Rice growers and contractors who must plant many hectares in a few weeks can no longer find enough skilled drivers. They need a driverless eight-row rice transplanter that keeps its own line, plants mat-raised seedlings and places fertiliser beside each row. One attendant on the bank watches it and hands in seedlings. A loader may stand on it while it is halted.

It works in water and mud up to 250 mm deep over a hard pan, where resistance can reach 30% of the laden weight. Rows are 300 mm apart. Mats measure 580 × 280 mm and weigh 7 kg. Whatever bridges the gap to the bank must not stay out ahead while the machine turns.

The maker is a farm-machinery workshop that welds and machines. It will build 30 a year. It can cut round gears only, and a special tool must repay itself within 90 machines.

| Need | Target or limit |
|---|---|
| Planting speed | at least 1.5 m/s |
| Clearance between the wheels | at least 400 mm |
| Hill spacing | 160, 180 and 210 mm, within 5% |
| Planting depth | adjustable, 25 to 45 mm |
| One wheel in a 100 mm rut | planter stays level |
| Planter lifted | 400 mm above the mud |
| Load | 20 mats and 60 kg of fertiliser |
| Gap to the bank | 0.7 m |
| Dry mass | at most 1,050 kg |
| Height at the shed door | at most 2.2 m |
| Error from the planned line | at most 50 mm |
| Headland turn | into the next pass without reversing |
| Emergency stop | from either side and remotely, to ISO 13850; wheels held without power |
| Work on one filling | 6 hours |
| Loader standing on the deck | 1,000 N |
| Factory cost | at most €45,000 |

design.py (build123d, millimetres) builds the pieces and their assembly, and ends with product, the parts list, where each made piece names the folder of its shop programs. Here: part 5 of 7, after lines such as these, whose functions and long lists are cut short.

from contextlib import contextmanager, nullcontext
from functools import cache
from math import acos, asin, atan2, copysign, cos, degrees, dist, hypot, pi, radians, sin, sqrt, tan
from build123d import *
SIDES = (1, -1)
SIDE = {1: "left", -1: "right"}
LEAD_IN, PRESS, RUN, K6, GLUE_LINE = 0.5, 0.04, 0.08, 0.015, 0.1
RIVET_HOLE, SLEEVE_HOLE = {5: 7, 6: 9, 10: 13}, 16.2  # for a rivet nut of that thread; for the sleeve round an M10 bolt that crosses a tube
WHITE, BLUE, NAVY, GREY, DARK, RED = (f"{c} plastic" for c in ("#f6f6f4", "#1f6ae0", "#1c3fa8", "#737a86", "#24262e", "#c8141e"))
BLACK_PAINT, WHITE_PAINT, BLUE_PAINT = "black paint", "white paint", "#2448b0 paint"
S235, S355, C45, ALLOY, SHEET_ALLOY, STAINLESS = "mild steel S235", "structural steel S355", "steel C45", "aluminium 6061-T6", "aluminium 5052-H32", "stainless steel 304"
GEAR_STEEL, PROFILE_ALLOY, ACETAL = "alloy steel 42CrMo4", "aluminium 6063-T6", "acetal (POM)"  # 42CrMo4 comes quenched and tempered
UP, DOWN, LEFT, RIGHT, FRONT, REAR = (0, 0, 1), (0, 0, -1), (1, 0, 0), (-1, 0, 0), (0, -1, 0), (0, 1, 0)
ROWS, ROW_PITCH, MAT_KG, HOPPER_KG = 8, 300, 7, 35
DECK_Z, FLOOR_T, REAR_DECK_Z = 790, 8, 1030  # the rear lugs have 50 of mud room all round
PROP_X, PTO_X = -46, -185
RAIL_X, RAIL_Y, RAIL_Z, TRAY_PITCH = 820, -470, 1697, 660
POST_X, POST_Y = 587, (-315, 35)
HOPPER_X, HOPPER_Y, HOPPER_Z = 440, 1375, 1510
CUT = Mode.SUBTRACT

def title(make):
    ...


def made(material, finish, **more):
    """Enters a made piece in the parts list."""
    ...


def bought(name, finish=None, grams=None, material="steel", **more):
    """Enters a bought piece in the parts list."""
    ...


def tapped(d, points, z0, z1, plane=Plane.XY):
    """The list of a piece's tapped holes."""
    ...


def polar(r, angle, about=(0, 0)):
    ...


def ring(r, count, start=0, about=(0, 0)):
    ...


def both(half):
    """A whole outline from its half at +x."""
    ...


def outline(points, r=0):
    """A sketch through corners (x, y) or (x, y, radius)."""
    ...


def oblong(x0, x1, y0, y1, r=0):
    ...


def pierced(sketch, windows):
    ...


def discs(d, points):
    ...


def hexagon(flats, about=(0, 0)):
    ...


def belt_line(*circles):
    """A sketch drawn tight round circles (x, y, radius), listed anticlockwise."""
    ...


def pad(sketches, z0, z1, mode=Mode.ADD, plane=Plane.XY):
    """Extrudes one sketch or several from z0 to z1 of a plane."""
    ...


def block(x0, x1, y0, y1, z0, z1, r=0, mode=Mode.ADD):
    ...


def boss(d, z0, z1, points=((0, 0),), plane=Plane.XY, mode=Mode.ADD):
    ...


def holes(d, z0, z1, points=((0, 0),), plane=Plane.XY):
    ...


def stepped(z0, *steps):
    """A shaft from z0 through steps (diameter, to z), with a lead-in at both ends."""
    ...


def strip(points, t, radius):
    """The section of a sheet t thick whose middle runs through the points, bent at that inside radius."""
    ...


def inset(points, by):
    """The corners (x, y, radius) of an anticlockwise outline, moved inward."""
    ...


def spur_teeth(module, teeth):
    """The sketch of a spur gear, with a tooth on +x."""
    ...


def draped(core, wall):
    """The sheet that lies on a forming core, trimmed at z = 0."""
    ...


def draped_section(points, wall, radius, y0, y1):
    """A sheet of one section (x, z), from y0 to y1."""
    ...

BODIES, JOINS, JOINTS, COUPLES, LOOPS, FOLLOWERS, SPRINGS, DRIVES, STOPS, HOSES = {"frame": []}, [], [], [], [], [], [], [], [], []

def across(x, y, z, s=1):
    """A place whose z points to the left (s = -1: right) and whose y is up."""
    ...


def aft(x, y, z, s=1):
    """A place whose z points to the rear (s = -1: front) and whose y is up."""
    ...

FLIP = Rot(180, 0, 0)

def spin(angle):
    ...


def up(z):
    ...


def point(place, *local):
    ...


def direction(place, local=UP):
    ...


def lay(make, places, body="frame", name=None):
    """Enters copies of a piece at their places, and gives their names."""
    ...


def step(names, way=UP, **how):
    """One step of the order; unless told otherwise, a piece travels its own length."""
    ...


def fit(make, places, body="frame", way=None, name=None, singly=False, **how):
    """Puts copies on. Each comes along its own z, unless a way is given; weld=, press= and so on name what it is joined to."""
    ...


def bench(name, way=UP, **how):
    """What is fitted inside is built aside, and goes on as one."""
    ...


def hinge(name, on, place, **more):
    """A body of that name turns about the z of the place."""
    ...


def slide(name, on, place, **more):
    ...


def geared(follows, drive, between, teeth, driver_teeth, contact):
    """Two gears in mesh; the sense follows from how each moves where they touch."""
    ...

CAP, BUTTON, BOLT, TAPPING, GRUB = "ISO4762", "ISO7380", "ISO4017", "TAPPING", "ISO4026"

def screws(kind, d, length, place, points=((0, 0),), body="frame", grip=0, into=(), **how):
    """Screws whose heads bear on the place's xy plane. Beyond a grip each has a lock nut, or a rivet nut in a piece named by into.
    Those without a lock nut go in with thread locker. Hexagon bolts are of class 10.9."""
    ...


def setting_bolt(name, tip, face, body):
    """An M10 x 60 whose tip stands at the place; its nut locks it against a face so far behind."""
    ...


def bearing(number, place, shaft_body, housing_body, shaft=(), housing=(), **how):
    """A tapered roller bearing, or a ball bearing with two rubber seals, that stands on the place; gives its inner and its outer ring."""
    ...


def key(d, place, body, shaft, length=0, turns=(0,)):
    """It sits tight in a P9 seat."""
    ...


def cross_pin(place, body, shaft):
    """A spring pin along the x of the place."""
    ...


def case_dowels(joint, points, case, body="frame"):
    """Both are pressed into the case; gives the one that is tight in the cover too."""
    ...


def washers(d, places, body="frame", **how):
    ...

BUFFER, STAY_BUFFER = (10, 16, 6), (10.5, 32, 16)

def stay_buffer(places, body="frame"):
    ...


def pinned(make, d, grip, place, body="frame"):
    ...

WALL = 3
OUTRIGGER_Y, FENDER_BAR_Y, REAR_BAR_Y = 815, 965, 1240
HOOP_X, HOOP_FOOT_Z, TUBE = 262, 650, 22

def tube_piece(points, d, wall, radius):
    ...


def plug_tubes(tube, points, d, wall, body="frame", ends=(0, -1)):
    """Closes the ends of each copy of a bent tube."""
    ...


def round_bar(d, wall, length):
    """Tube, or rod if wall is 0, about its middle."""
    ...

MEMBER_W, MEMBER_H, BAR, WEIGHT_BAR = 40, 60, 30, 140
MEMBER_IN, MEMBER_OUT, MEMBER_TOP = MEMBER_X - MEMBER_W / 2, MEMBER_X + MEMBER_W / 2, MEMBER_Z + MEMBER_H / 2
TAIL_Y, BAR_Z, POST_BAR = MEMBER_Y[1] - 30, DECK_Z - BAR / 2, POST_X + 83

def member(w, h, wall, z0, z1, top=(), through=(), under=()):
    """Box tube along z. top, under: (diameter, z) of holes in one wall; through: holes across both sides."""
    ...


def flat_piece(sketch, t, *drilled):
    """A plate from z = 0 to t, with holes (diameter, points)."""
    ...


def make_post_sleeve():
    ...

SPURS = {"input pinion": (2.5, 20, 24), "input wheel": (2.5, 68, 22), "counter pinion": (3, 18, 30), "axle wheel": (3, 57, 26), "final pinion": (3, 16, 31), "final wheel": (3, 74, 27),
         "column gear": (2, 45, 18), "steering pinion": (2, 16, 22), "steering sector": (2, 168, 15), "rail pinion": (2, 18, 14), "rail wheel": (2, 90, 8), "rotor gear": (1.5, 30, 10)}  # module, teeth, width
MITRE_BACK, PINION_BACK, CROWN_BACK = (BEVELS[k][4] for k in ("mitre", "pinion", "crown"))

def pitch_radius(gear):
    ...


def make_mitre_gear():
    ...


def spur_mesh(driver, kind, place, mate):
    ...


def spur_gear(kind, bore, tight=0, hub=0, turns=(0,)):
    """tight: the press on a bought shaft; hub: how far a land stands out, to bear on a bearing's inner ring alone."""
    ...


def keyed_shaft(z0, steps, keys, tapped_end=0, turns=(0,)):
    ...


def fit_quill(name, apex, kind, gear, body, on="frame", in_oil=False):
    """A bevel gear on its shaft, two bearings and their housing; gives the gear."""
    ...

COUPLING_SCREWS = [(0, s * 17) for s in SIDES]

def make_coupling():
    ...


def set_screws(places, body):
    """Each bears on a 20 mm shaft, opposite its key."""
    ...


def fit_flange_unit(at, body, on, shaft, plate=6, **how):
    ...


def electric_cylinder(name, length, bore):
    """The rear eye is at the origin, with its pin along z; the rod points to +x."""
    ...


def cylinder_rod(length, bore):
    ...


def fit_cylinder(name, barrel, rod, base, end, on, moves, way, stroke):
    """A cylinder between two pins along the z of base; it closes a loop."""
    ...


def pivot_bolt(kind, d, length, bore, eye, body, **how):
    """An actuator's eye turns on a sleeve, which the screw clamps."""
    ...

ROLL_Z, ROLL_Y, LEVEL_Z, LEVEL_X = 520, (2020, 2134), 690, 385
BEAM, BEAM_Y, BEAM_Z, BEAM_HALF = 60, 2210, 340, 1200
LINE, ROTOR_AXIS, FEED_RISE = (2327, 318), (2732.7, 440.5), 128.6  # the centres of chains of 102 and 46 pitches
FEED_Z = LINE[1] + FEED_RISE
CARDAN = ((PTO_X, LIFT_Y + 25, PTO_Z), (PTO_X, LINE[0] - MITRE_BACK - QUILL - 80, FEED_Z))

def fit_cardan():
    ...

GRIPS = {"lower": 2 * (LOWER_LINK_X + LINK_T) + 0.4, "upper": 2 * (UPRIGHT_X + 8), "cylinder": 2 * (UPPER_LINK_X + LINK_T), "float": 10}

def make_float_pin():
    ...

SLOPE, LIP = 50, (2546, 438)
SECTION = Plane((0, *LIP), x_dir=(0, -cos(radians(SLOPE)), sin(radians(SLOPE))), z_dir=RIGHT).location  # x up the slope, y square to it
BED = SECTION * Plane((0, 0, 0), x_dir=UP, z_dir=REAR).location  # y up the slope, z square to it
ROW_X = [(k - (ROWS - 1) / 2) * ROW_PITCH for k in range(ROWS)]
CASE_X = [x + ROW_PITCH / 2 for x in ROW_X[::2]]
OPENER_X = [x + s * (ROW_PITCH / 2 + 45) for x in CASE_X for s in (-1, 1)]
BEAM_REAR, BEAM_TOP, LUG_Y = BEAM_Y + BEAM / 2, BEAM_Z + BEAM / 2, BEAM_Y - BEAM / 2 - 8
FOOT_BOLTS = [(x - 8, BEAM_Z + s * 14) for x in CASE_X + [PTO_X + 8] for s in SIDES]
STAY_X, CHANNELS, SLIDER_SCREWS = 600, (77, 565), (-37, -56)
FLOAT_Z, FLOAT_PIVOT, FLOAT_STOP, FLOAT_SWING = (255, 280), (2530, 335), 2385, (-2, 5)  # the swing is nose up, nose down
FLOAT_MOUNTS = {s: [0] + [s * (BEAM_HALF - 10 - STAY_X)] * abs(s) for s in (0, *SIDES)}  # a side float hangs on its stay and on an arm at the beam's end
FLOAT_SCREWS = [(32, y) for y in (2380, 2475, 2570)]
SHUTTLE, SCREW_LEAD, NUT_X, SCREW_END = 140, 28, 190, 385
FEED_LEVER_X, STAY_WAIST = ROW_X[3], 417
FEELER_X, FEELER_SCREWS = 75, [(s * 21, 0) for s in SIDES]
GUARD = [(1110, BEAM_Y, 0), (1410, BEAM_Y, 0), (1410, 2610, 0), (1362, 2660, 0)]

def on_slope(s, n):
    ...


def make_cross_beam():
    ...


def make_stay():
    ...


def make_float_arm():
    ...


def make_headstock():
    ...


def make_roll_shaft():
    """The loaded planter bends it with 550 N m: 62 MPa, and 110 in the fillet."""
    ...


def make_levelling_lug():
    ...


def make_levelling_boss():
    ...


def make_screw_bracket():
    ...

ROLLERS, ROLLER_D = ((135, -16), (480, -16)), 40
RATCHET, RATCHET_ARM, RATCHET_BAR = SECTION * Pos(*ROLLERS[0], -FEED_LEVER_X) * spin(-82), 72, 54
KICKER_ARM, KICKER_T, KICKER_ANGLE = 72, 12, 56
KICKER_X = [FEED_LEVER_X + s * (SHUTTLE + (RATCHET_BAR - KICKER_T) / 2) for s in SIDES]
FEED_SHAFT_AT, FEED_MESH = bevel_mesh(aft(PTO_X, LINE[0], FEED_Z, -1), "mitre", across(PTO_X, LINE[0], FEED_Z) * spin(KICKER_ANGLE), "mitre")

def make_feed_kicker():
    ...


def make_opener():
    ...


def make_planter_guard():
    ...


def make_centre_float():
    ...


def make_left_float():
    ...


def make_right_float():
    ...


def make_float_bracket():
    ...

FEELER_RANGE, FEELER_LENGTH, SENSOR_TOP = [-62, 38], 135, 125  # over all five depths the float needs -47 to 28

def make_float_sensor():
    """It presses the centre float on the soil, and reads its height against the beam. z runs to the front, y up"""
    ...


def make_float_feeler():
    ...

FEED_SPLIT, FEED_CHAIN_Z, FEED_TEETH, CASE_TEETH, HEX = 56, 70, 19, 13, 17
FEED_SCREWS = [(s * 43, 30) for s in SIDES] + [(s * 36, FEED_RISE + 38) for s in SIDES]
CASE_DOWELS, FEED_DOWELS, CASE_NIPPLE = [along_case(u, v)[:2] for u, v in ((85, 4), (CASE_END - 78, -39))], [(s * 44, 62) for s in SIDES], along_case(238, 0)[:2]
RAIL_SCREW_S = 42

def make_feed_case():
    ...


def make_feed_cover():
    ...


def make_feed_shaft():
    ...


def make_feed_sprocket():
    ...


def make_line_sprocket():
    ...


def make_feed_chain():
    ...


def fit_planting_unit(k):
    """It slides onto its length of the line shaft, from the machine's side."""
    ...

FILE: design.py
SHUTTLE_SET = f"reversing lead screw 28 x {SCREW_LEAD}, crossed grooves, stroke {2 * SHUTTLE}, with crescent follower nut"
NUT_SCREWS = [(0, s * 27) for s in SIDES]


@bought(SHUTTLE_SET, "steel", 1700)
def make_shuttle_screw():
    with BuildPart() as p:
        add(keyed_shaft(PTO_X + 138, [(20, KICKER_X[0] + KICKER_T / 2), (28, SCREW_END - 10), (20, SCREW_END + 42)], [(20, PTO_X + 154)]))
        holes(4, -10, 10, [(0, KICKER_X[0])], Plane.XZ)
    return p.part


@bought(SHUTTLE_SET, "bronze", 360, threads=tapped(6, NUT_SCREWS, 20, 8))
def make_shuttle_nut():
    with BuildPart() as p:
        boss(44, -20, 20)
        pad(belt_line((0, -27, 10), (0, 27, 10)), 8, 20)
        holes(28.1, -20, 20)
        holes(6, 8, 20, NUT_SCREWS)
    return p.part


def fit_kicker(x, shaft):
    at = FEED_SHAFT_AT * up(x - PTO_X)
    cross_pin(at * spin(90), "feed shaft", shaft + fit(make_feed_kicker, at, "feed shaft", RIGHT, travel=70))

def fit_feed_case():
    at, apex = across(PTO_X, *LINE), aft(PTO_X, LINE[0], FEED_Z, -1)
    top = FEED_SHAFT_AT
    hinge("planter input", "levelling", apex * up(MITRE_BACK + 8))
    hinge("feed shaft", "levelling", top * up(90))
    hinge("line shaft", "levelling", at * up(FEED_CHAIN_Z))
    with bench("feed case"):
        case = fit(make_feed_case, at, "levelling")
        shaft = fit(make_feed_shaft, top, "feed shaft", press=bearing(6204, top * up(-56), "feed shaft", "levelling", (), case)[0])
        key(20, top * up(41), "feed shaft", shaft)
        mitre = fit(make_mitre_gear, top, "feed shaft", press=shaft)
        key(20, top * up(69), "feed shaft", shaft)
        driver = fit(make_feed_sprocket, top * up(FEED_CHAIN_Z), "feed shaft", press=shaft)
        driven = fit(make_line_sprocket, at * up(FEED_CHAIN_Z), "line shaft", press=bearing(6905, at * up(FEED_SPLIT - 9), "line shaft", "levelling", (), case)[0])
        chain = fit(make_feed_chain, at * up(FEED_CHAIN_Z), "levelling", in_place="threaded")
        outer = bearing(6204, top * up(84), "feed shaft", "levelling", shaft)[1] + bearing(6905, at * up(84), "line shaft", "levelling", driven)[1]
        fit(make_feed_cover, at, "levelling", press=outer + case_dowels(at * up(FEED_SPLIT), FEED_DOWELS, case, "levelling"))
        screws(CAP, 6, 60, at * up(102), FEED_SCREWS, "levelling")
        gear = fit_quill("planter input", apex, "mitre", make_mitre_gear, "planter input", "levelling")
        key(20, top * up(120), "feed shaft", shaft)
        fit(make_coupling, top * up(137), "feed shaft")
        fit_kicker(KICKER_X[1], shaft)
    with bench("shuttle screw", path=[[37, 0, 0], [0, 0, 60]]):
        screw = lay(make_shuttle_screw, top * up(-PTO_X), "feed shaft")
        nut = step(screw + lay(make_shuttle_nut, across(NUT_X, LINE[0], FEED_Z) * spin(90 - SLOPE), "shuttle"))[1:]
        fit_kicker(KICKER_X[0], screw)
        key(20, top * up(154), "feed shaft", screw)
    set_screws([top * up(137 + u) for _, u in COUPLING_SCREWS], "feed shaft")
    fit_flange_unit(across(SCREW_END + 6, LINE[0], FEED_Z), "feed shaft", "levelling", screw, travel=45)
    geared("feed shaft", "planter input", mitre + gear, *FEED_MESH)
    COUPLES.append({"follows": "line shaft", "drive": "feed shaft", "between": driven + driver, "belt": chain[0]})
    COUPLES.append({"follows": "shuttle", "drive": "feed shaft", "ratio": SCREW_LEAD / 360, "between": nut + screw, "unit": True})  # one stroke; the crossed grooves turn it back at each end


# ---------------------------------------------------------------- seedling platform
PLATFORM_HALF, LANE_S, LANE_N, TOP_TUBE_S = ROWS * ROW_PITCH / 2, (30, 820), 5, 792
LANE = both([(0, 1), (113, 1), (122, 4.5), (131, 1), (141, 1), (148.5, 30)])
LANE_SHEET = (sorted(q for q in LANE if q[0]), 2, 3)
LANE_SCREWS = [(0, s) for s in CHANNELS], [(s * 100, TOP_TUBE_S) for s in SIDES]
BELT_OFFSET, BELT_WIDTH, HOLD_DOWNS = 65, 80, ((170, 80), (540, 80))
SLIDER_T, SPREADER_T, STUB_AXLE = 20, 12, (14, 26)


def guide_rail(s):
    with BuildPart() as p:
        pad(outline(GUIDE_RAIL), 0, -s * (PLATFORM_HALF + SHUTTLE))
        pad([oblong(-20, 24, -x - 12, -x + 12, 5.5) for x in ROW_X if s * x > 0], -30, 10, CUT, Plane.XZ)
        holes(6.6, -10, 10, [(RAIL_SCREW_S, 8 - x) for x in CASE_X if s * x > 0], Plane.XZ)
    return p.part


@made(PROFILE_ALLOY, "aluminium")
def make_left_guide_rail():
    return guide_rail(1)


@made(PROFILE_ALLOY, "aluminium")
def make_right_guide_rail():
    return guide_rail(-1)


GUIDE_RAIL = [(-4, -4), (56, -4), (56, 0), (27, 0), (27, 6), (0, 6), (0, 22), (-4, 22)]
CHANNEL = [(-15, -20), (-8, -20), (-8, -17.5), (-12.5, -17.5), (-12.5, -4), (12.5, -4), (12.5, -17.5), (8, -17.5), (8, -20), (15, -20), (15, LANE_N), (-15, LANE_N)]


@made(PROFILE_ALLOY, "aluminium")
def make_platform_channel():
    with BuildPart() as p:
        pad(outline(CHANNEL), -PLATFORM_HALF, PLATFORM_HALF)
        holes(5, -LANE_N, 4, [(0, x) for x in ROW_X], Plane.XZ)
    return p.part


@made(PROFILE_ALLOY, BLUE_PAINT)
def make_platform_top_tube():
    return member(25, 25, 2, -PLATFORM_HALF, PLATFORM_HALF, top=[(RIVET_HOLE[5], x + u) for x in ROW_X for u, _ in LANE_SCREWS[1]])


@made(ACETAL, WHITE)
def make_slider():
    return flat_piece(outline(both([(7.7, -66, 3), (7.7, -17.2), (12.2, -17.2, 1), (12.2, -4.3, 1)])), SLIDER_T, (6.6, [(0, n) for n in SLIDER_SCREWS]))


@made(SHEET_ALLOY, BLUE_PAINT)
def make_platform_end():
    """Through its notches the sliders go into the channels after welding, and come out when they are worn."""
    (low, high), top = CHANNELS, TOP_TUBE_S + 20
    ears = [q for s, n in HOLD_DOWNS[::-1] for q in ((s + 30, 30, 10), (s + 12, n + 13, 10), (s - 12, n + 13, 10), (s - 30, 30, 10))]
    notches = [(60, -20), (low - 12.6, -20), (low - 12.6, -3.9), (low + 12.6, -3.9), (low + 12.6, -36), (high - 12.6, -36), (high - 12.6, -3.9), (high + 12.6, -3.9), (high + 12.6, -36)]
    return flat_piece(outline([*notches, (top, -36, 8), (top, 30, 8), *ears, (60, 30, 3)]), 4, (8.4, ROLLERS), (6.6, HOLD_DOWNS))


@made("PP", NAVY)
def make_platform_side():
    return flat_piece(outline([(60, -42, 6), (LANE_S[1] + 10, -42, 30), (LANE_S[1] + 10, 44, 45), (60, 44, 20)]), 20, (9, ROLLERS))


NUT_S, NUT_N, _ = point(SECTION.inverse(), 0, LINE[0], FEED_Z)
WEB_S, WEB_T, WEB_BEND, FEED_STOP_N = CHANNELS[0] + 15, 8, 10, -58
WEB_AT = SECTION * Plane((WEB_S, 0, 0), x_dir=DOWN, z_dir=LEFT).location  # x to the left, z up the slope
TONGUE_X, TONGUE_N = NUT_X + 20 - WEB_BEND, (NUT_N - 12, NUT_N + 55)


def shuttle_web():
    """It is notched for a roller spreader, and passes over the kickers and the screw's bracket."""
    low, high, spreader = *TONGUE_N, CASE_X[2]
    return outline([(FEED_LEVER_X - 60, -8, 3), (FEED_LEVER_X - 18, -74, 12), (60, -74, 100), (164, -90, 12), (164, low, 10), (TONGUE_X, low), (TONGUE_X, high + 20, 9), (300, -75, 100), (440, -22, 6), (440, -8, 3),
                    (spreader + 10, -8, 3), (spreader + 10, -34, 8), (spreader - 10, -34, 8), (spreader - 10, -8, 3)])


def shuttle_fork():
    """The flange that straddles the screw, as (n, z)."""
    (low, high), z, root = TONGUE_N, NUT_S - WEB_S, WEB_T + WEB_BEND
    edge = [(low, root), (high, root), (high, z, 30), (NUT_N + 14, z + 39, 15), (low, z + 39, 8), (low, z + 16, 2), (NUT_N + 17, z + 16, 15), (NUT_N + 17, z - 16, 15), (low, z - 16, 2)]
    return outline(edge)


@made(SHEET_ALLOY, "aluminium")
def make_shuttle_arm():
    """The nut's push runs parallel to its web, which is welded along 650 of the channel."""
    face = NUT_X + 20
    with BuildPart() as p:
        pad(shuttle_web(), 0, WEB_T)
        draped_section([(TONGUE_X, WEB_T / 2), (face + WEB_T / 2, WEB_T / 2), (face + WEB_T / 2, WEB_T + WEB_BEND)], WEB_T, WEB_BEND, *TONGUE_N)
        pad(shuttle_fork(), face, face + WEB_T, plane=Plane.YZ)
        holes(6.6, face, face + WEB_T, [(NUT_N, NUT_S - WEB_S + u) for _, u in NUT_SCREWS], Plane.YZ)
        holes(10, 0, WEB_T, [(FEED_LEVER_X, FEED_STOP_N)])
    return p.part


@made(PROFILE_ALLOY, "aluminium")
def make_belt_roller():
    return round_bar(ROLLER_D, 2, 2 * PLATFORM_HALF - 5)


@made(ACETAL, WHITE)
def make_roller_plug():
    with BuildPart() as p:
        stepped(-25, (ROLLER_D - 3.92, 0), (ROLLER_D - 1, 2))
        holes(STUB_AXLE[0], -25, 2)
    return p.part


@made(STAINLESS, "stainless steel")
def make_stub_axle():
    d, length = STUB_AXLE
    with BuildPart() as p:
        stepped(-length, (d - 0.2, 0))
        holes(8, -19, 0)
    return p.part


@made(ACETAL, WHITE)
def make_roller_spreader():
    """It bears both rollers against the belts' pull, and hangs on the channels between two lanes."""
    ((a, n), (b, _)), low, high = ROLLERS, CHANNELS[0] + 15.3, CHANNELS[1] - 15.3
    edge = [(low - 20, LANE_N), (low, LANE_N), (low, n, 6), (a - 14, n - 26, 20), (b + 14, n - 26, 20), (high, n + 6, 6), (high, LANE_N), (high + 20, LANE_N), (high + 20, LANE_N + 7), (low - 20, LANE_N + 7)]
    return flat_piece(outline(edge), SPREADER_T, (ROLLER_D + 0.5, ROLLERS))


@bought("studded seedling feed belt, endless, 80 x 800, stretched 2 %", "black rubber", 210, "rubber")
def make_feed_belt():
    line = lambda r: belt_line(*((*q, r) for q in ROLLERS))
    with BuildPart() as p:
        pad(pierced(line(ROLLER_D / 2 + 6), [line(ROLLER_D / 2)]), -BELT_WIDTH / 2, BELT_WIDTH / 2)
    return p.part


@bought("one-way clutch, bore 40, with sprung ratchet lever", "zinc steel", 290)
def make_feed_ratchet():
    with BuildPart() as p:
        boss(50, -12, 12)
        block(20, RATCHET_ARM, -6, 6, -8, 8)
        boss(14, -RATCHET_BAR / 2, RATCHET_BAR / 2, [(RATCHET_ARM, 0)])
        holes(ROLLER_D - PRESS, -12, 12)
    return p.part


def fit_feed_stop():
    """The ratchet lever falls back on this bolt. A turn of it gives 0.9 more or less of mat, to match the claws' bite"""
    (s0, n0, _), (s1, n1, _) = (point(SECTION.inverse() * RATCHET, u, -6, 0) for u in (0, RATCHET_ARM))
    reach = s0 + (s1 - s0) * (FEED_STOP_N + 5 - n0) / (n1 - n0) - WEB_S
    return setting_bolt("mat feed stop", WEB_AT * Pos(FEED_LEVER_X, FEED_STOP_N, reach) * FLIP, reach, "shuttle")


@made("ASA", "#d9d9d4 plastic")
def make_lane():
    with BuildPart() as p:
        draped_section(*LANE_SHEET, *LANE_S)
        pad([Pos(s * BELT_OFFSET, 0) * oblong(-BELT_WIDTH / 2 - 0.4, BELT_WIDTH / 2 + 0.4, ROLLERS[0][0] - 24, ROLLERS[1][0] + 24, 3) for s in SIDES], -1, 10, CUT)
        block(-14, 14, ROLLERS[0][0] - 18, ROLLERS[0][0] + 18, -1, 3, 3, CUT)
        holes(6, -1, 3, LANE_SCREWS[0] + LANE_SCREWS[1])
    return p.part


@made("PP", "#18245c plastic")
def make_lane_extension():
    return flat_piece(pierced(oblong(-143, 143, TOP_TUBE_S - 14, 1015, 14), [oblong(x - 19, x + 19, 835, 1005, 4) for x in range(-115, 116, 46)]), 6, (6, LANE_SCREWS[1]))


@made(STAINLESS, "stainless steel")
def make_hold_down_bar():
    with BuildPart() as p:
        boss(12, -PLATFORM_HALF, PLATFORM_HALF)
        for s in SIDES:
            holes(6, s * (PLATFORM_HALF - 16), s * PLATFORM_HALF)
        holes(5.1, -6, 6, [(0, x + s * BELT_OFFSET) for x in ROW_X for s in SIDES], Plane.YZ)
    return p.part


@made(STAINLESS, "stainless steel")
def make_hold_down_wire():
    return round_bar(5, 0, 560)


@bought("wing screw M6 x 16, plastic head", "#5a2028 plastic", 18, threads=[{"male": True, "d": 6, "pitch": 1, "from": [0, 0, 0], "to": [0, 0, -16]}])
def make_wing_screw():
    with BuildPart() as p:
        stepped(-16, (6, 0), (16, 34))
        pad(oblong(-26, 26, 28, 52, 10), -5, 5, plane=Plane.XZ)
    return p.part


def fit_platform():
    normal = direction(BED)
    for half in (make_left_guide_rail, make_right_guide_rail):
        fit(half, SECTION, "levelling", normal)
    screws(BUTTON, 6, 16, BED, [(8 - x, RAIL_SCREW_S) for x in CASE_X], "levelling")
    slide("shuttle", "levelling", across(STAY_X, *on_slope(CHANNELS[0], -8)), range=[-SHUTTLE, SHUTTLE])
    with bench("platform", normal):
        channels = fit(make_platform_channel, [SECTION * Pos(s, 0) for s in CHANNELS], "shuttle")
        tube = fit(make_platform_top_tube, SECTION * Pos(TOP_TUBE_S, LANE_N - 18.5), "shuttle")
        fit(make_shuttle_arm, WEB_AT, "shuttle", weld=channels[:1])
        rest = fit_feed_stop()
        fit(make_platform_end, [SECTION * up(x) for x in (PLATFORM_HALF, -PLATFORM_HALF - 4)], "shuttle", normal, weld=channels + tube)
        for s in SIDES:
            fit(make_slider, [SECTION * Pos(at, 0, -s * STAY_X - 3 - SLIDER_T) for at in CHANNELS], "levelling", (s, 0, 0), travel=PLATFORM_HALF - STAY_X + 30)
        with bench("feed belts", normal):
            rollers = []
            for name, at in zip(("mat feed", "upper roller"), ROLLERS):
                hinge(name, "shuttle", across(PLATFORM_HALF - 12, *on_slope(*at)), range=[-25, 0])
                rollers += fit(make_belt_roller, SECTION * Pos(*at), name)
                fit(make_roller_plug, [SECTION * Pos(*at) * Rot(90 - 90 * s, 0, 0) * up(PLATFORM_HALF - 2.5) for s in SIDES], name, press=rollers[-1:])
                fit(make_stub_axle, [across(s * PLATFORM_HALF, *on_slope(*at), s) for s in SIDES], "shuttle")
            lever = fit(make_feed_ratchet, RATCHET, "mat feed", press=rollers[:1])
            for s in SIDES:
                threaded = [(x + u, make_feed_belt, 0) for x in ROW_X for u in (-BELT_OFFSET, BELT_OFFSET)] + [(x, make_roller_spreader, SPREADER_T / 2) for x in CASE_X]
                for x, make, half in sorted(threaded)[::s]:
                    if s * (x - FEED_LEVER_X) > 0:
                        fit(make, SECTION * up(-x - half), "shuttle", (s, 0, 0))
        fit(make_platform_side, [SECTION * up(x) for x in (PLATFORM_HALF + 4, -PLATFORM_HALF - 24)], "shuttle", normal)
        outside = [across(s * (PLATFORM_HALF + 24), *on_slope(*at), s) for s in SIDES for at in ROLLERS]
        washers(8, outside, "shuttle")
        screws(BOLT, 8, 35, [at * up(2) for at in outside], body="shuttle")
        lanes = [BED * Pos(x, 0, LANE_N) for x in ROW_X]
        fit(make_lane_extension, [at * up(-6) for at in lanes], "shuttle")
        fit(make_lane, lanes, "shuttle")
        screws(BUTTON, 5, 10, [at * up(2) for at in lanes], LANE_SCREWS[0], "shuttle")
        screws(BUTTON, 5, 20, [at * up(2) for at in lanes], LANE_SCREWS[1], "shuttle", grip=8, into=["Platform top tube"])
        with bench("mat hold-down", normal):
            bars = fit(make_hold_down_bar, [SECTION * Pos(*at) for at in HOLD_DOWNS], "shuttle")
            fit(make_hold_down_wire, [BED * Pos(x + s * BELT_OFFSET, 350, HOLD_DOWNS[0][1]) * Rot(90, 0, 0) for x in ROW_X for s in SIDES], "shuttle", weld=bars)
        fit(make_wing_screw, [across(s * (PLATFORM_HALF + 4), *on_slope(*at), s) * spin(90) for s in SIDES for at in HOLD_DOWNS], "shuttle")
    cheeks = [across(s * STAY_X + 3 + SLIDER_T, *on_slope(at, n)) for s in SIDES for at in CHANNELS for n in SLIDER_SCREWS]
    washers(6, cheeks, "levelling", path=[[110, 0, 0], [0, -40, -60]])
    screws(CAP, 6, 30, [at * up(1.6) for at in cheeks], body="levelling", path=[[110, 0, 0], [0, -40, -60]])
    screws(CAP, 6, 30, across(NUT_X + 28, LINE[0], FEED_Z) * spin(90 - SLOPE), NUT_SCREWS, "shuttle")
    FOLLOWERS.append({"joint": "mat feed", "between": lever + ["Feed kicker-1", "Feed kicker-2"] + rest, "toward": 1})
    STOPS.append({"joint": "mat feed", "at": 0, "between": lever + rest})
    COUPLES.append({"follows": "upper roller", "drive": "mat feed", "between": rollers[::-1], "belt": "Feed belt-1"})


LEVEL_CYLINDER = "electric linear actuator 12 V 6 A, 2500 N, 10 mm/s, stroke 100, with position sensor"


@bought(LEVEL_CYLINDER, "aluminium", 1500, "aluminium")
def make_levelling_actuator():
    return electric_cylinder("Levelling actuator", LEVEL_X - 70, 14)


@bought(LEVEL_CYLINDER, "steel", 350)
def make_levelling_rod():
    return cylinder_rod(220, 14)


def fit_float_sensor():
    at, tip = aft(FEELER_X, BEAM_Y - BEAM / 2, BEAM_Z, -1), Pos(FEELER_X, BEAM_Y - BEAM / 2 - 12, FLOAT_Z[1])
    slide("float feeler", "levelling", tip * up(60), range=FEELER_RANGE)
    unit = step(lay(make_float_sensor, at, "levelling") + lay(make_float_feeler, tip, "float feeler"))
    screws(BUTTON, 5, 20, at * up(4), FEELER_SCREWS, "levelling", grip=4, into=["Cross beam"])
    FOLLOWERS.append({"joint": "float feeler", "between": [unit[1], "Centre float-1"], "toward": -1})


def fit_planter():
    hinge("levelling", "hitch", aft(0, ROLL_Y[0] + 15, ROLL_Z), range=[-6, 6])
    base = aft(0, (ROLL_Y[1] - 5 + LUG_Y) / 2, LEVEL_Z, -1)
    unit = fit_cylinder("levelling actuator", make_levelling_actuator, make_levelling_rod, base, point(base, LEVEL_X, 0, 0), "hitch", "levelling", REAR, [-20, 20])
    pivot_bolt(BOLT, 10, 60, 14, base * FLIP, "hitch", grip=40)
    fit_cardan()
    with bench("planter", REAR):
        beam = fit(make_cross_beam, across(0, BEAM_Y, BEAM_Z), "levelling")
        fit(make_post_sleeve, [aft(x, BEAM_Y + s * BAR / 2, z, s) for s in SIDES for x, z in FOOT_BOLTS], "levelling", weld=beam)
        fit(make_stay, [across(s * STAY_X - 3, 0, 0) for s in SIDES], "levelling", UP, weld=beam)
        fit(make_float_arm, [across(s * STAY_X + mounts[-1] - 3, 0, 0) for s, mounts in FLOAT_MOUNTS.items()], "levelling", REAR, weld=beam)
        fit(make_roll_shaft, aft(0, 0, ROLL_Z), "levelling", FRONT, weld=fit(make_headstock, Pos(0, BEAM_Y, 0), "levelling", weld=beam))
        lug = fit(make_levelling_lug, aft(LEVEL_X, BEAM_Y - BEAM / 2, 0, -1), "levelling", weld=beam)
        fit(make_levelling_boss, aft(LEVEL_X, LUG_Y, LEVEL_Z, -1), "levelling", weld=lug)
        fit(make_screw_bracket, across(SCREW_END, 0, 0), "levelling", UP, weld=beam)
        fit(make_opener, [Pos(x, BEAM_REAR + 15, 0) for x in OPENER_X], "levelling", weld=beam)
        fit(make_planter_guard, [up(BEAM_TOP + TUBE / 2) * Rot(0, 90 - 90 * s, 0) for s in SIDES], "levelling", UP, weld=beam)
        plug_tubes("Planter guard", GUARD, TUBE, 2, "levelling")
        fit_feed_case()
        for k in (1, 0, 2, 3):
            fit_planting_unit(k)
        screws(BOLT, 10, 80, aft(0, BEAM_Y - BEAM / 2, 0, -1), FOOT_BOLTS, "levelling")
        for s, make in ((0, make_centre_float), (1, make_left_float), (-1, make_right_float)):
            at = Pos(s * STAY_X, 0, 0)
            body = hinge(title(make).lower(), "levelling", at * across(5, *FLOAT_PIVOT), range=list(FLOAT_SWING), holds_by="load")  # level as it lies on the mud; lifted, it falls to its stop
            mounts = [at * Pos(u, 0, 0) for u in FLOAT_MOUNTS[s]]
            with bench(body, DOWN):
                fit(make, at, body)
                bracket = fit(make_float_bracket, mounts, body)
                screws(BUTTON, 5, 20, [mount * up(FLOAT_Z[1] + 3) for mount in mounts], FLOAT_SCREWS, body, grip=3, into=[title(make)])  # nuts and screws go in with sealant
            pins = [pinned(make_float_pin, 10, GRIPS["float"], mount * across(6.8, y, FLOAT_PIVOT[1]), "levelling")[0] for mount in mounts for y in (FLOAT_PIVOT[0], FLOAT_STOP)]
            STOPS.extend({"joint": body, "at": angle, "between": [bracket[0], pins[1]]} for angle in FLOAT_SWING)
        fit_float_sensor()
        fit_platform()
    washers(12, aft(0, ROLL_Y[0] - 0.3, ROLL_Z, -1), "levelling", travel=30)
    screws(BOLT, 12, 35, aft(0, ROLL_Y[0] - 6.3, ROLL_Z, -1), body="levelling")
    pivot_bolt(BOLT, 10, 60, 14, base * Pos(LEVEL_X, 0, 0), "levelling", grip=40, travel=150)
    set_screws([aft(*CARDAN[1], -1) * up(-60)], "planter input")
    DRIVES.append({"joint": "levelling", "by": unit, "rated": 420, "peak": 500, "speed": 3.4, "brake": True})


# ---------------------------------------------------------------- folding seedling rails; u is measured outward from the machine's middle
TRAY_T = 10
TRAY = [(-157, 44), (-157, TRAY_T / 2), (157, TRAY_T / 2), (157, 44)]
TRAY_PLAN = both([(30, -285, 7), (48, -370, 16), (142, -370, 32), (142, -330, 0), (175, -330, 0), (175, 285, 0), (42, 285, 7), (25, 368, 8)])
TRAY_SLOTS = [(x, *y) for x in (-85, 0, 85) for y in ((-235, -140), (-82, 138))] + [(-85, 198, 235), (85, 198, 235), (0, 204, 310)]
ROLLER_AT = [(s * 106, -312) for s in SIDES]
TRAY_ARMS, TRAY_SCREW_X = (-111, 168), (-43, 43)
CRADLE_SCREWS, TRAY_STOP_SCREWS = [(s * 25, 0) for s in SIDES], [(s * 15, 350) for s in SIDES]
HANDLE_ROD = ([(0, -30, 0), (0, 70, 0), (0, 70, -36), (0, -30, -36)], 6, 0, 9)
FOLD_LINK, FOLD, PINION_ANGLE = 377, 138, 55
PIVOTS = ((RAIL_Y - 85, RAIL_Z - 82), (RAIL_Y + 85, RAIL_Z - 22))
RAIL_PINION = polar(pitch_radius("rail pinion") + pitch_radius("rail wheel"), PINION_ANGLE, PIVOTS[0])
RAIL_MOTOR_SCREWS = ring(36, 3, 90, RAIL_PINION)
BASE_U, LINK_U, CARRIER_U, CHEEK_T, RAIL_PIN, FOOT_T = POST_X + 15, POST_X + 46, POST_X + 57, 8, 15.7, 10
BOSS_LENGTH = 26
BOSS_U = CARRIER_U + CHEEK_T + BOSS_LENGTH / 2
POST_BOLTS, HOLDER_U, HOLDER_Z = (POST_X, POST_X + 50), 720, 1075
HOLDER_ARM = HOLDER_U - 24 - BASE_U - 50
MOTOR_COVER = [(-500, 1580, 35), (-370, 1560, 80), (-165, 1620, 45), (-185, 1765, 45), (-330, 1790, 150), (-430, 1845, 90), (-542, 1795, 80), (-546, 1680, 120)]
MOTOR_BACK = [MOTOR_COVER[0], (-343, 1558, 20), (-343, 1668, 14), (-172, 1668, 20), *MOTOR_COVER[3:]]  # clear of the front post and the motor's lead
COVER_STUDS, COVER_DEPTH, BACK_DEPTH = [(-420, 1610), (-240, 1690)], 50, 32
COVER_RIBS, RIB_Z = (-350, -315, -280), (1625, 1675)
SPARE_Z, SPARE_X, SPARE_Y = 1170, 845, -275
SPARE = [(-155, TRAY_T / 2), (170, TRAY_T / 2), (180, 42)]
SPARE_TOE, SPARE_LIP_Y, SPARE_LIP = (-155, 10), -315, 36  # the toe's end turns up
SPARE_SHIFT, SPARE_HOLES = BASE_U - CARRIER_U - CHEEK_T, (TRAY_SCREW_X[1], 128)  # the spare trays lie on the rail trays' arms
SPARE_SCREWS = {s: [(s * (RAIL_X + x + SPARE_SHIFT - SPARE_X), y - SPARE_Y) for x in SPARE_HOLES for y in POST_Y] for s in SIDES}
HOOK = [(POST_X - 15, POST_Y[0], 1420), (520, POST_Y[0], 1420), (505, -450, 1485), (505, -30, 1660), (520, 125, 1467), (520, POST_Y[1], 1450), (POST_X - 15, POST_Y[1], 1450)]
HOOK_RODS = {s: ([(s * x, y, z) for x, y, z in HOOK], 6, 0, 9) for s in SIDES}
TRAY_SHEET, SPARE_SHEETS = (TRAY, TRAY_T, TRAY_T), {s: (sorted((s * x, z) for x, z in SPARE), TRAY_T, TRAY_T) for s in SIDES}


@made("PP", WHITE)
def make_rail_tray():
    with BuildPart() as p:
        draped_section(*TRAY_SHEET, -380, 380)
        pad(outline(TRAY_PLAN), -1, 50, Mode.INTERSECT)
        pad(outline([(-331, 21), (-216, 45), (-331, 45)]), -200, 200, CUT, Plane.YZ)
        pad([oblong(x - 20, x + 20, y0, y1, 5) for x, y0, y1 in TRAY_SLOTS] + [oblong(x - 10, x + 10, y - 25, y + 25, 4) for x, y in ROLLER_AT], 0, TRAY_T, CUT)
        holes(6, 0, TRAY_T, [(x, y) for x in TRAY_SCREW_X for y in TRAY_ARMS])
        holes(5, 0, TRAY_T, [(x + u, y) for x, y in ROLLER_AT for u, _ in CRADLE_SCREWS] + TRAY_STOP_SCREWS)
    return p.part


@made(ACETAL, "#55564e plastic")
def make_tray_roller():
    with BuildPart() as p:
        stepped(-16, (6, -8), (34, 8), (6, 16))
    return p.part


@made("PA12", WHITE)
def make_roller_cradle():
    with BuildPart() as p:
        block(-31, 31, -7, 7, -25, 0, 3)
        block(-8.5, 8.5, -7, 7, -22, 0, mode=CUT)
        block(-16.5, 16.5, -3.2, 3.2, -6.4, 0, mode=CUT)
        holes(3.2, -15, 0, CRADLE_SCREWS)
    return p.part


@made("PA12", WHITE)
def make_tray_stop():
    y = TRAY_STOP_SCREWS[0][1]
    with BuildPart() as p:
        pad(outline(both([(34, 0), (54, 12, 6), (54, 30, 6)])), -y - 7, -y + 7, plane=Plane.XZ)
        holes(3.2, 0, 15, TRAY_STOP_SCREWS)
    return p.part


@made(S235, BLACK_PAINT)
def make_rail_handle():
    return tube_piece(*HANDLE_ROD)


@made(S235, BLACK_PAINT)
def make_tray_arm():
    return member(20, 20, 2, CARRIER_U + CHEEK_T, RAIL_X + 140, top=[(RIVET_HOLE[5], RAIL_X + x) for x in {*TRAY_SCREW_X, *SPARE_HOLES}])


def carrier_pins(k):
    """The two pins of the front (-1), middle (0) or rear (1) carrier."""
    return [(y + k * FOLD_LINK, z) for y, z in PIVOTS]


def carrier_buffer(k):
    """The free end of a folding carrier has one."""
    return [(RAIL_Y + k * TRAY_PITCH + TRAY_ARMS[k > 0], RAIL_Z - 10)] * abs(k)


def carrier(k):
    (ya, za), (yb, _) = pins = carrier_pins(k)
    first, last = (RAIL_Y + k * TRAY_PITCH + y for y in TRAY_ARMS)
    y0, y1, top, low = min(first, ya - 40) - 18, max(last, yb) + 18, RAIL_Z + 2, RAIL_Z - 42
    return flat_piece(outline([(y0, low, 6), (ya - 40, low, 10), (ya - 14, za - 18, 14), (ya + 14, za - 18, 14), (ya + 60, low, 20), (y1, low, 12), (y1, top, 6), (y0, top, 6)]), CHEEK_T, (RAIL_PIN + 0.2, pins), (10, carrier_buffer(k)))


@made(S355, BLACK_PAINT)
def make_front_carrier():
    return carrier(-1)


@made(S355, BLACK_PAINT)
def make_middle_carrier():
    return carrier(0)


@made(S355, BLACK_PAINT)
def make_rear_carrier():
    return carrier(1)


@made(S355, "steel")
def make_carrier_pin():
    with BuildPart() as p:
        stepped(LINK_U - 18, (RAIL_PIN, CARRIER_U + CHEEK_T + 2))
        holes(4, -10, 10, [(0, LINK_U - 12.5)], Plane.YZ)
    return p.part


@made(S355, "steel")
def make_rail_axle():
    with BuildPart() as p:
        stepped(BASE_U + 1, (20, BASE_U + CHEEK_T), (32, LINK_U - 18.3), (RAIL_PIN, BOSS_U + BOSS_LENGTH / 2))
        holes(4, -10, 10, [(0, BOSS_U)], Plane.YZ)
    return p.part


@made(S355, BLACK_PAINT)
def make_carrier_boss():
    with BuildPart() as p:
        add(round_bar(22, 3, BOSS_LENGTH))
        holes(4, -11, 11, plane=Plane.YZ)
    return p.part


@made(S235, "#33363e paint")
def make_fold_link():
    return member(20, 30, 2, -FOLD_LINK - 17, FOLD_LINK + 17, through=[(16, k * FOLD_LINK) for k in (-1, 0, 1)])


@made(S355, "#33363e paint")
def make_rail_wheel():
    module, teeth, width = SPURS["rail wheel"]
    with BuildPart() as p:
        pad(spur_teeth(module, teeth), 0, width)
        pad(outline([(-26, 0, 25), polar(110, -78), (120, -110), (120, 110), polar(110, 78)]), 0, width, Mode.INTERSECT)
        holes(16, 0, width)
    return p.part


@made(GEAR_STEEL, "steel")
def make_rail_pinion():
    return spur_gear("rail pinion", 14, PRESS)


@made(S355, BLACK_PAINT)
def make_rail_post():
    return member(30, 40, 3, DECK_Z + FOOT_T, RAIL_Z - 40)


@made(S355, BLACK_PAINT)
def make_post_foot():
    return flat_piece(oblong(POST_X - 16, POST_BOLTS[1] + 18, -26, 26, 4), FOOT_T, (10, [(x, 0) for x in POST_BOLTS]))


@made(S355, BLACK_PAINT)
def make_holder_post():
    return member(50, 40, 3, DECK_Z + FOOT_T, HOLDER_Z + 30)


@made(S235, BLACK_PAINT)
def make_holder_arm():
    return member(40, 50, 3, -HOLDER_ARM / 2, HOLDER_ARM / 2)


@made(S235, BLACK_PAINT)
def make_marker_holder():
    return round_bar(48, 3, 140)


@made(S235, "#33363e paint")
def make_post_tie():
    return flat_piece(oblong(POST_Y[0] - 15, POST_Y[1] + 15, 1295, 1385, 6), 3)


@made(S355, BLACK_PAINT)
def make_rail_base():
    edge = [(-590, 1585, 25), (POST_Y[1] + 25, 1585, 10), (POST_Y[1] + 45, 1745, 25), (-300, 1745, 100), (-520, 1765, 40), (-590, 1680, 60)]
    return flat_piece(outline(edge), CHEEK_T, (20.2, PIVOTS), (44, [RAIL_PINION]), (6, RAIL_MOTOR_SCREWS + COVER_STUDS))

def spare_tray(s):
    (inner, outer), wall = SPARE_TOE, SPARE_LIP_Y - 1.5 * TRAY_T
    plan = [(inner, SPARE_LIP_Y, 0), (outer, SPARE_LIP_Y, 0), (outer, -300, 20), (30, -265, 20), (150, -170, 40), (150, -110, 0), (220, -110, 0), (220, 100, 0), (150, 100, 0), (150, 200, 40), (80, 335, 30), (-155, 335, 30)]
    slots = [(-105, -295, -190), (-35, -295, -190), (-95, -135, 90), (0, -135, 90), (95, -120, 90), (-95, 150, 280), (0, 150, 280)]
    with BuildPart() as p:
        draped_section(*SPARE_SHEETS[s], -335, 335)
        pad(pierced(outline([(s * x, y, r) for x, y, r in plan]), [oblong(s * x - 24, s * x + 24, y0, y1, 18) for x, y0, y1 in slots]), -1, 60, Mode.INTERSECT)
        pad(strip([(SPARE_LIP_Y, TRAY_T / 2), (wall, TRAY_T / 2), (wall, SPARE_LIP)], TRAY_T, TRAY_T), s * inner, s * outer, plane=Plane.YZ)
        holes(6, 0, TRAY_T, SPARE_SCREWS[s])
    return p.part


@made("PP", WHITE)
def make_left_spare_tray():
    return spare_tray(1)


@made("PP", "#2a5fd8 plastic")
def make_right_spare_tray():
    return spare_tray(-1)


@cache
def motor_cover_core(s, shape=tuple(MOTOR_COVER), depth=COVER_DEPTH, taper=8, radius=16):
    """z points to the machine's middle."""
    edge = [(-s * y, z, r) for y, z, r in shape][::-s]
    with BuildPart() as p:
        loft([up(z) * outline(inset(edge, by)) for z, by in ((-10, 0), (depth - WALL, taper))], ruled=True)
        fillet(p.edges().group_by(Axis.Z)[-1], radius)
    return p.part.solid()


def motor_cover_ribs(s, wall=0):
    bead = lambda y, r: belt_line(*((-s * y, z, r) for z in RIB_Z))
    return [Solid.make_loft([(up(COVER_DEPTH - WALL + wall + z) * bead(y, r)).outer_wire() for z, r in ((0, 8), (1.5, 4))], ruled=True) for y in COVER_RIBS]


def motor_cover(s):
    with BuildPart() as p:
        draped(motor_cover_core(s), WALL)
        add(motor_cover_ribs(s, WALL))
        add(motor_cover_ribs(s), mode=CUT)
        holes(7, 0, 60, [(-s * y, z) for y, z in COVER_STUDS])
    return p.part


@made("ASA", BLUE)
def make_left_motor_cover():
    return motor_cover(1)


@made("ASA", BLUE)
def make_right_motor_cover():
    return motor_cover(-1)


def motor_back_core(s):
    """z points to the machine's side."""
    return motor_cover_core(-s, tuple(MOTOR_BACK), BACK_DEPTH, 4, 8)


def motor_window(s):
    return discs(90, [(s * RAIL_PINION[0], RAIL_PINION[1])])


def motor_back(s):
    with BuildPart() as p:
        draped(motor_back_core(s), WALL)
        pad(motor_window(s), BACK_DEPTH - 10, BACK_DEPTH, CUT)
        holes(13, BACK_DEPTH - 10, BACK_DEPTH, [(s * y, z) for y, z in COVER_STUDS])
    return p.part


@made("ASA", DARK)
def make_left_motor_back():
    return motor_back(1)


@made("ASA", DARK)
def make_right_motor_back():
    return motor_back(-1)


@bought("hexagon standoff M6 x 80, male and female", "zinc steel", 48, threads=[{"male": True, "d": 6, "pitch": 1, "from": [0, 0, 0], "to": [0, 0, -8]}, *tapped(6, [(0, 0)], 80, 66)])
def make_cover_stud():
    with BuildPart() as p:
        pad(hexagon(10), 0, 80)
        boss(6, -8, 0)
        holes(6, 66, 80)
    return p.part


@made(S235, WHITE_PAINT)
def make_left_hook():
    return tube_piece(*HOOK_RODS[1])


@made(S235, WHITE_PAINT)
def make_right_hook():
    return tube_piece(*HOOK_RODS[-1])


RAIL_MOTOR = "self-locking worm gear motor 12 V 6 A, 25 rpm, 14 N m, with end switches and with its lead"


@bought(RAIL_MOTOR, "blackened steel", 1300, "zinc")
def make_rail_motor():
    with BuildPart() as p:
        boss(86, 0, 6)
        boss(58, 6, 52)
        boss(56, 20, 125, [(0, 42)], Plane.XZ)
        holes(44, 0, 3)
        holes(14.2, 0, 30)
        holes(6.6, 0, 6, ring(36, 3, 90))
    return p.part


@bought(RAIL_MOTOR, "steel", 50)
def make_rail_motor_shaft():
    return keyed_shaft(-20.5, [(14, 29.9)], [(14, -13.5)])


def fit_tray(s, k, body):
    at = Pos(s * RAIL_X, RAIL_Y + k * TRAY_PITCH, RAIL_Z)
    with bench(f"{SIDE[s]} tray {k + 2}"):
        fit(make_rail_tray, at, body)
        fit(make_tray_roller, [at * Pos(*q, -3.2) * Rot(0, 90, 0) for q in ROLLER_AT], body, DOWN)
        fit(make_roller_cradle, [at * Pos(*q) for q in ROLLER_AT], body, DOWN)
        screws(TAPPING, 4.2, 19, [at * Pos(*q, TRAY_T) for q in ROLLER_AT], CRADLE_SCREWS, body)
        if k > 0:
            fit(make_tray_stop, at * up(TRAY_T), body)
            screws(TAPPING, 4.2, 19, [at * Pos(*q) * FLIP for q in TRAY_STOP_SCREWS], body=body)
    screws(BUTTON, 5, 20, at * up(TRAY_T), [(x, y) for x in TRAY_SCREW_X for y in TRAY_ARMS], body, grip=TRAY_T, into=["Tray arm"])


def fit_rail(s):
    side, inward = SIDE[s], (-s, 0, 0)
    plate = lambda u, t: across(s * u - t * (s < 0), 0, 0)
    out = lambda u, points: [across(s * u, *q, s) for q in points]
    fold, second = hinge(f"{side} rail", "frame", across(s * LINK_U, *PIVOTS[0], -1), range=[0, FOLD]), hinge(f"{side} second link", "frame", across(s * LINK_U, *PIVOTS[1], -1))
    bodies = {0: "frame"}
    for k, end in ((-1, "front"), (1, "rear")):
        bodies[k] = hinge(f"{side} {end} tray", fold, across(s * LINK_U, *carrier_pins(k)[0]))
        LOOPS.append({"between": [bodies[k], second], "at": [s * LINK_U, *carrier_pins(k)[1]], "axis": list(LEFT)})

    def fit_carrier(k, make, pin, u, way):
        with bench(f"{side} carrier {k + 2}", (s, 0, 0)):
            cheek = fit(make, plate(CARRIER_U, CHEEK_T), bodies[k])
            fit(make_tray_arm, out(0, [(RAIL_Y + k * TRAY_PITCH + y, RAIL_Z - 10) for y in TRAY_ARMS]), bodies[k], weld=cheek)
            if k:
                fit(make_rail_handle, Pos(s * (CARRIER_U - 3), RAIL_Y + k * TRAY_PITCH + TRAY_ARMS[k > 0] + 18, RAIL_Z - 30) * spin(90 - 90 * k), bodies[k], inward, weld=cheek)
            pins = fit(pin, out(u, carrier_pins(k)), bodies[k], way, weld=cheek)
            for at in out(CARRIER_U, carrier_buffer(k)):
                stay_buffer(at * FLIP, bodies[k])
                screws(BOLT, 10, 25, at * FLIP * up(STAY_BUFFER[2]), body=bodies[k])
        return pins

    with bench(f"{side} rail", (s, 0, 0)):
        feet = fit(make_post_foot, [Pos(0, y, DECK_Z) * spin(90 - 90 * s) for y in POST_Y])
        posts = fit(make_rail_post, [Pos(s * POST_X, y, 0) for y in POST_Y], weld=feet)
        holder = fit(make_holder_post, Pos(s * (BASE_U + 25), POST_Y[0], 0), weld=feet + posts)
        holder = fit(make_holder_arm, out(BASE_U + 50 + HOLDER_ARM / 2, [(POST_Y[0], HOLDER_Z)]), weld=holder)
        fit(make_marker_holder, Pos(s * HOLDER_U, POST_Y[0], HOLDER_Z - 40), way=(s, 0, 0), weld=holder)
        axles = fit(make_rail_axle, out(0, PIVOTS), weld=fit(make_rail_base, plate(BASE_U, CHEEK_T), way=UP, weld=posts))
        fit(make_post_tie, plate(BASE_U, 3), way=(s, 0, 0), weld=posts)
        fit(make_tray_arm, out(SPARE_SHIFT, [(y, SPARE_Z - 10) for y in POST_Y]), weld=posts)
        fit(make_left_hook if s > 0 else make_right_hook, Pos(), way=inward, weld=posts)
        with bench(f"{side} linkage", (s, 0, 0)):
            for k, make in ((-1, make_front_carrier), (1, make_rear_carrier)):
                fit_carrier(k, make, make_carrier_pin, 0, inward)
            fit(make_fold_link, aft(s * (LINK_U + 0.5), *PIVOTS[1]), second, inward)
            with bench(f"{side} driven link", inward):
                wheel_at = out(LINK_U - 18, PIVOTS[:1])[0] * spin(90 + s * (PINION_ANGLE + FOLD / 2 - 90))
                wheel = fit(make_rail_wheel, wheel_at, fold, inward, weld=fit(make_fold_link, aft(s * LINK_U, *PIVOTS[0]), fold))
            for k in (-1, 1):
                for at in out(LINK_U - 12.5, carrier_pins(k)):
                    cross_pin(at, bodies[k], [name for name in BODIES[bodies[k]] if "Carrier pin" in name])
        bosses = fit_carrier(0, make_middle_carrier, make_carrier_boss, BOSS_U, (s, 0, 0))
        for at in out(BOSS_U, PIVOTS):
            cross_pin(at, "frame", bosses + axles)
        motor_at = across(s * BASE_U, *RAIL_PINION, -s)
        turned_at, mesh = spur_mesh(wheel_at, "rail wheel", motor_at, "rail pinion")
        shaft = hinge(f"{side} rail motor", "frame", motor_at * up(15))
        fit(make_left_motor_back if s > 0 else make_right_motor_back, across(s * (BASE_U - BACK_DEPTH - GLUE_LINE), 0, 0, s), way=inward, glue=[f"Rail base-{1 + (s < 0)}"])
        with bench(shaft, inward):
            motor = step(lay(make_rail_motor, motor_at * spin(-120 * s)) + lay(make_rail_motor_shaft, turned_at, shaft))
            key(14, turned_at * up(-13.5), shaft, motor[1:])
            pinion = fit(make_rail_pinion, turned_at * up(-20.5), shaft, (s, 0, 0), press=motor[1:])
        for x, y in ring(36, 3, 90):
            screws(BUTTON, 6, 16, motor_at * up(6), [(x, y)], path=[[-s * 17, 0, 0], direction(motor_at, (x / 5, y / 5, 0))])
        fit(make_cover_stud, [at * FLIP for at in out(BASE_U, COVER_STUDS)])
        face = BASE_U - 80 - WALL
        fit(make_left_motor_cover if s > 0 else make_right_motor_cover, across(s * (face + COVER_DEPTH), 0, 0, -s), path=[[-s * 8, 0, 0]])
        screws(BUTTON, 6, 16, [at * FLIP for at in out(face, COVER_STUDS)])
        spare = Pos(s * SPARE_X, SPARE_Y, SPARE_Z)
        fit(make_left_spare_tray if s > 0 else make_right_spare_tray, spare, way=(s, 0, 0))
        screws(BUTTON, 5, 20, spare * up(TRAY_T), SPARE_SCREWS[s], grip=TRAY_T, into=["Tray arm"])
        for k, body in bodies.items():
            fit_tray(s, k, body)
    screws(BOLT, 10, 40, [Pos(s * x, y, MEMBER_TOP) * FLIP for x in POST_BOLTS for y in POST_Y], travel=45)
    geared(shaft, fold, pinion + wheel, *mesh)
    DRIVES.append({"joint": fold, "by": motor, "rated": 65, "peak": 110, "speed": 30, "brake": True})


# ---------------------------------------------------------------- fertiliser unit
HOPPER_HALF, HOPPER_DEPTH, HOPPER_DRAFT = (420, 155), 280, 3
OUTLET_X = (-285, -95, 95, 285)
METER_X = [s * HOPPER_X + x for s in (-1, 1) for x in OUTLET_X]
DUCT, DUCT_TOP, DUCT_X, ROLL_AXIS_Z = 50, 1040, (-880, 1070), 1135
METER_TOP = HOPPER_Z - HOPPER_DEPTH - DUCT_TOP
METER_FEET, METER_SCREWS, BLOWER_FEET = [(s * 32, 0) for s in SIDES], [(s * 31, 0) for s in SIDES], [(s * 66, 0) for s in SIDES]
METER_MOTOR_X, BLOWER_X, DUCT_BRACKET_X = -830, 985, 278
JET, HOSE_BORE, HOSE_D, BLOWER_BORE = 16, 19, 24, 42
HOSE_BOWS = [(s * x, 1820, 820) for s in (-1, 1) for x in (350, 650, 860, 1180)[::s]]  # each hose bows outward, with slack for the planter fully down and rolled


@made(S235, BLACK_PAINT)
def make_air_duct():
    """It gives each meter 4.25 litres a second: 21 m/s in the jet and 15 in the hose."""
    feet = [x + u for x in METER_X for u, _ in METER_FEET] + [BLOWER_X + u for u, _ in BLOWER_FEET] + [METER_MOTOR_X + s * 34 for s in SIDES]
    return member(DUCT, DUCT, 2, *DUCT_X, top=[(RIVET_HOLE[5], x) for x in feet] + [(JET, x) for x in METER_X] + [(BLOWER_BORE, BLOWER_X)])


@made(S235, BLACK_PAINT)
def make_hopper_cradle():
    """It takes the sway of a full hopper off the meters"""
    floor = HOPPER_Z - HOPPER_DEPTH
    return flat_piece(outline(both([(22, DUCT_TOP), (30, floor - 70, 60), (136, floor + 84, 5), (119.6, floor + 95, 5), (62, floor - 4, 5)])), 4, (20, [(0, ROLL_AXIS_Z)]))


@made(S355, BLACK_PAINT)
def make_duct_bracket():
    y0, top = REAR_BAR_Y + BAR / 2, DUCT_TOP - DUCT
    return flat_piece(outline([(y0, REAR_DECK_Z - BAR), (TAIL_Y - 25, MEMBER_TOP), (TAIL_Y + 10, MEMBER_TOP), (HOPPER_Y + 22, top), (HOPPER_Y - 30, top), (y0, REAR_DECK_Z - 2)]), 5)


@bought("ribbed tube plug 50 x 50", DARK, 14, "LDPE")
def make_duct_plug():
    with BuildPart() as p:
        block(-25, 25, -25, 25, 0, 4, 3)
        block(-23, 23, -23, 23, -8, 0, 1)
    return p.part


ROLL_AT, ROLL_ENDS, HUB_ENDS = across(0, 0, ROLL_AXIS_Z - DUCT_TOP), (-28.7, 33), (-38, 45)
CHAMBER, CHAMBER_ENDS, HUB_BORE, THROAT = 72.6, (-29.3, 33.6), 21.6, 20  # THROAT: half the inlet
SPIGOT_AT, SPIGOT, HOSE_IN = aft(0, 0, 28) * Rot(15, 0, 0), 80, 20  # it falls 15 degrees to the rear
BRUSH_AT, BRUSH_SCREWS = ROLL_AT * spin(125) * Pos(62, 0) * Rot(0, 90, 0), [(s * 26.5, 0) for s in SIDES]
CAP_SCREWS = ring(47, 2, 20)
SHUTTER_HALF, SHUTTER_T, SHUTTER_TRAVEL, SHUTTER_PAD, FLANGE_HALF = 23, 1.5, 44, (0, 32), 43
SHUTTER_Z = METER_TOP - SHUTTER_T
SHUTTER_SHEET = ([(y, z) for y, heights in ((-FLANGE_HALF - SHUTTER_T / 2, (-24, SHUTTER_T / 2)), (FLANGE_HALF + SHUTTER_TRAVEL + SHUTTER_T / 2, (SHUTTER_T / 2, -12))) for z in heights], SHUTTER_T, SHUTTER_T)


def cone(d0, z0, d1, z1, at=Location()):
    return at * Solid.make_cone(d0 / 2, d1 / 2, z1 - z0, Plane.XY.offset(z0))


def meter_throat(wall=0):
    """The inlet, and 6 of room in front of the roll, so that what passes the brush is never pinched."""
    top, r = METER_TOP + DUCT_TOP - ROLL_AXIS_Z, CHAMBER / 2 + 6
    return outline(inset([(0, -r, 0), (THROAT, -THROAT, 0), (THROAT, top - wall, 0), (-THROAT, top - wall, 0), (-THROAT, 46, 0), (-r, 30, 6), (-r, -r, r - 1)], -wall))


def meter_funnel(wall=0):
    rows = ((22, 7, 15, 36), (54, 22, -17, 27), (72, 28, -26, 24))  # height, half width, front, rear
    return [up(z) * oblong(-x - wall, x + wall, front - wall, rear + wall, 3 + wall) for z, x, front, rear in rows]
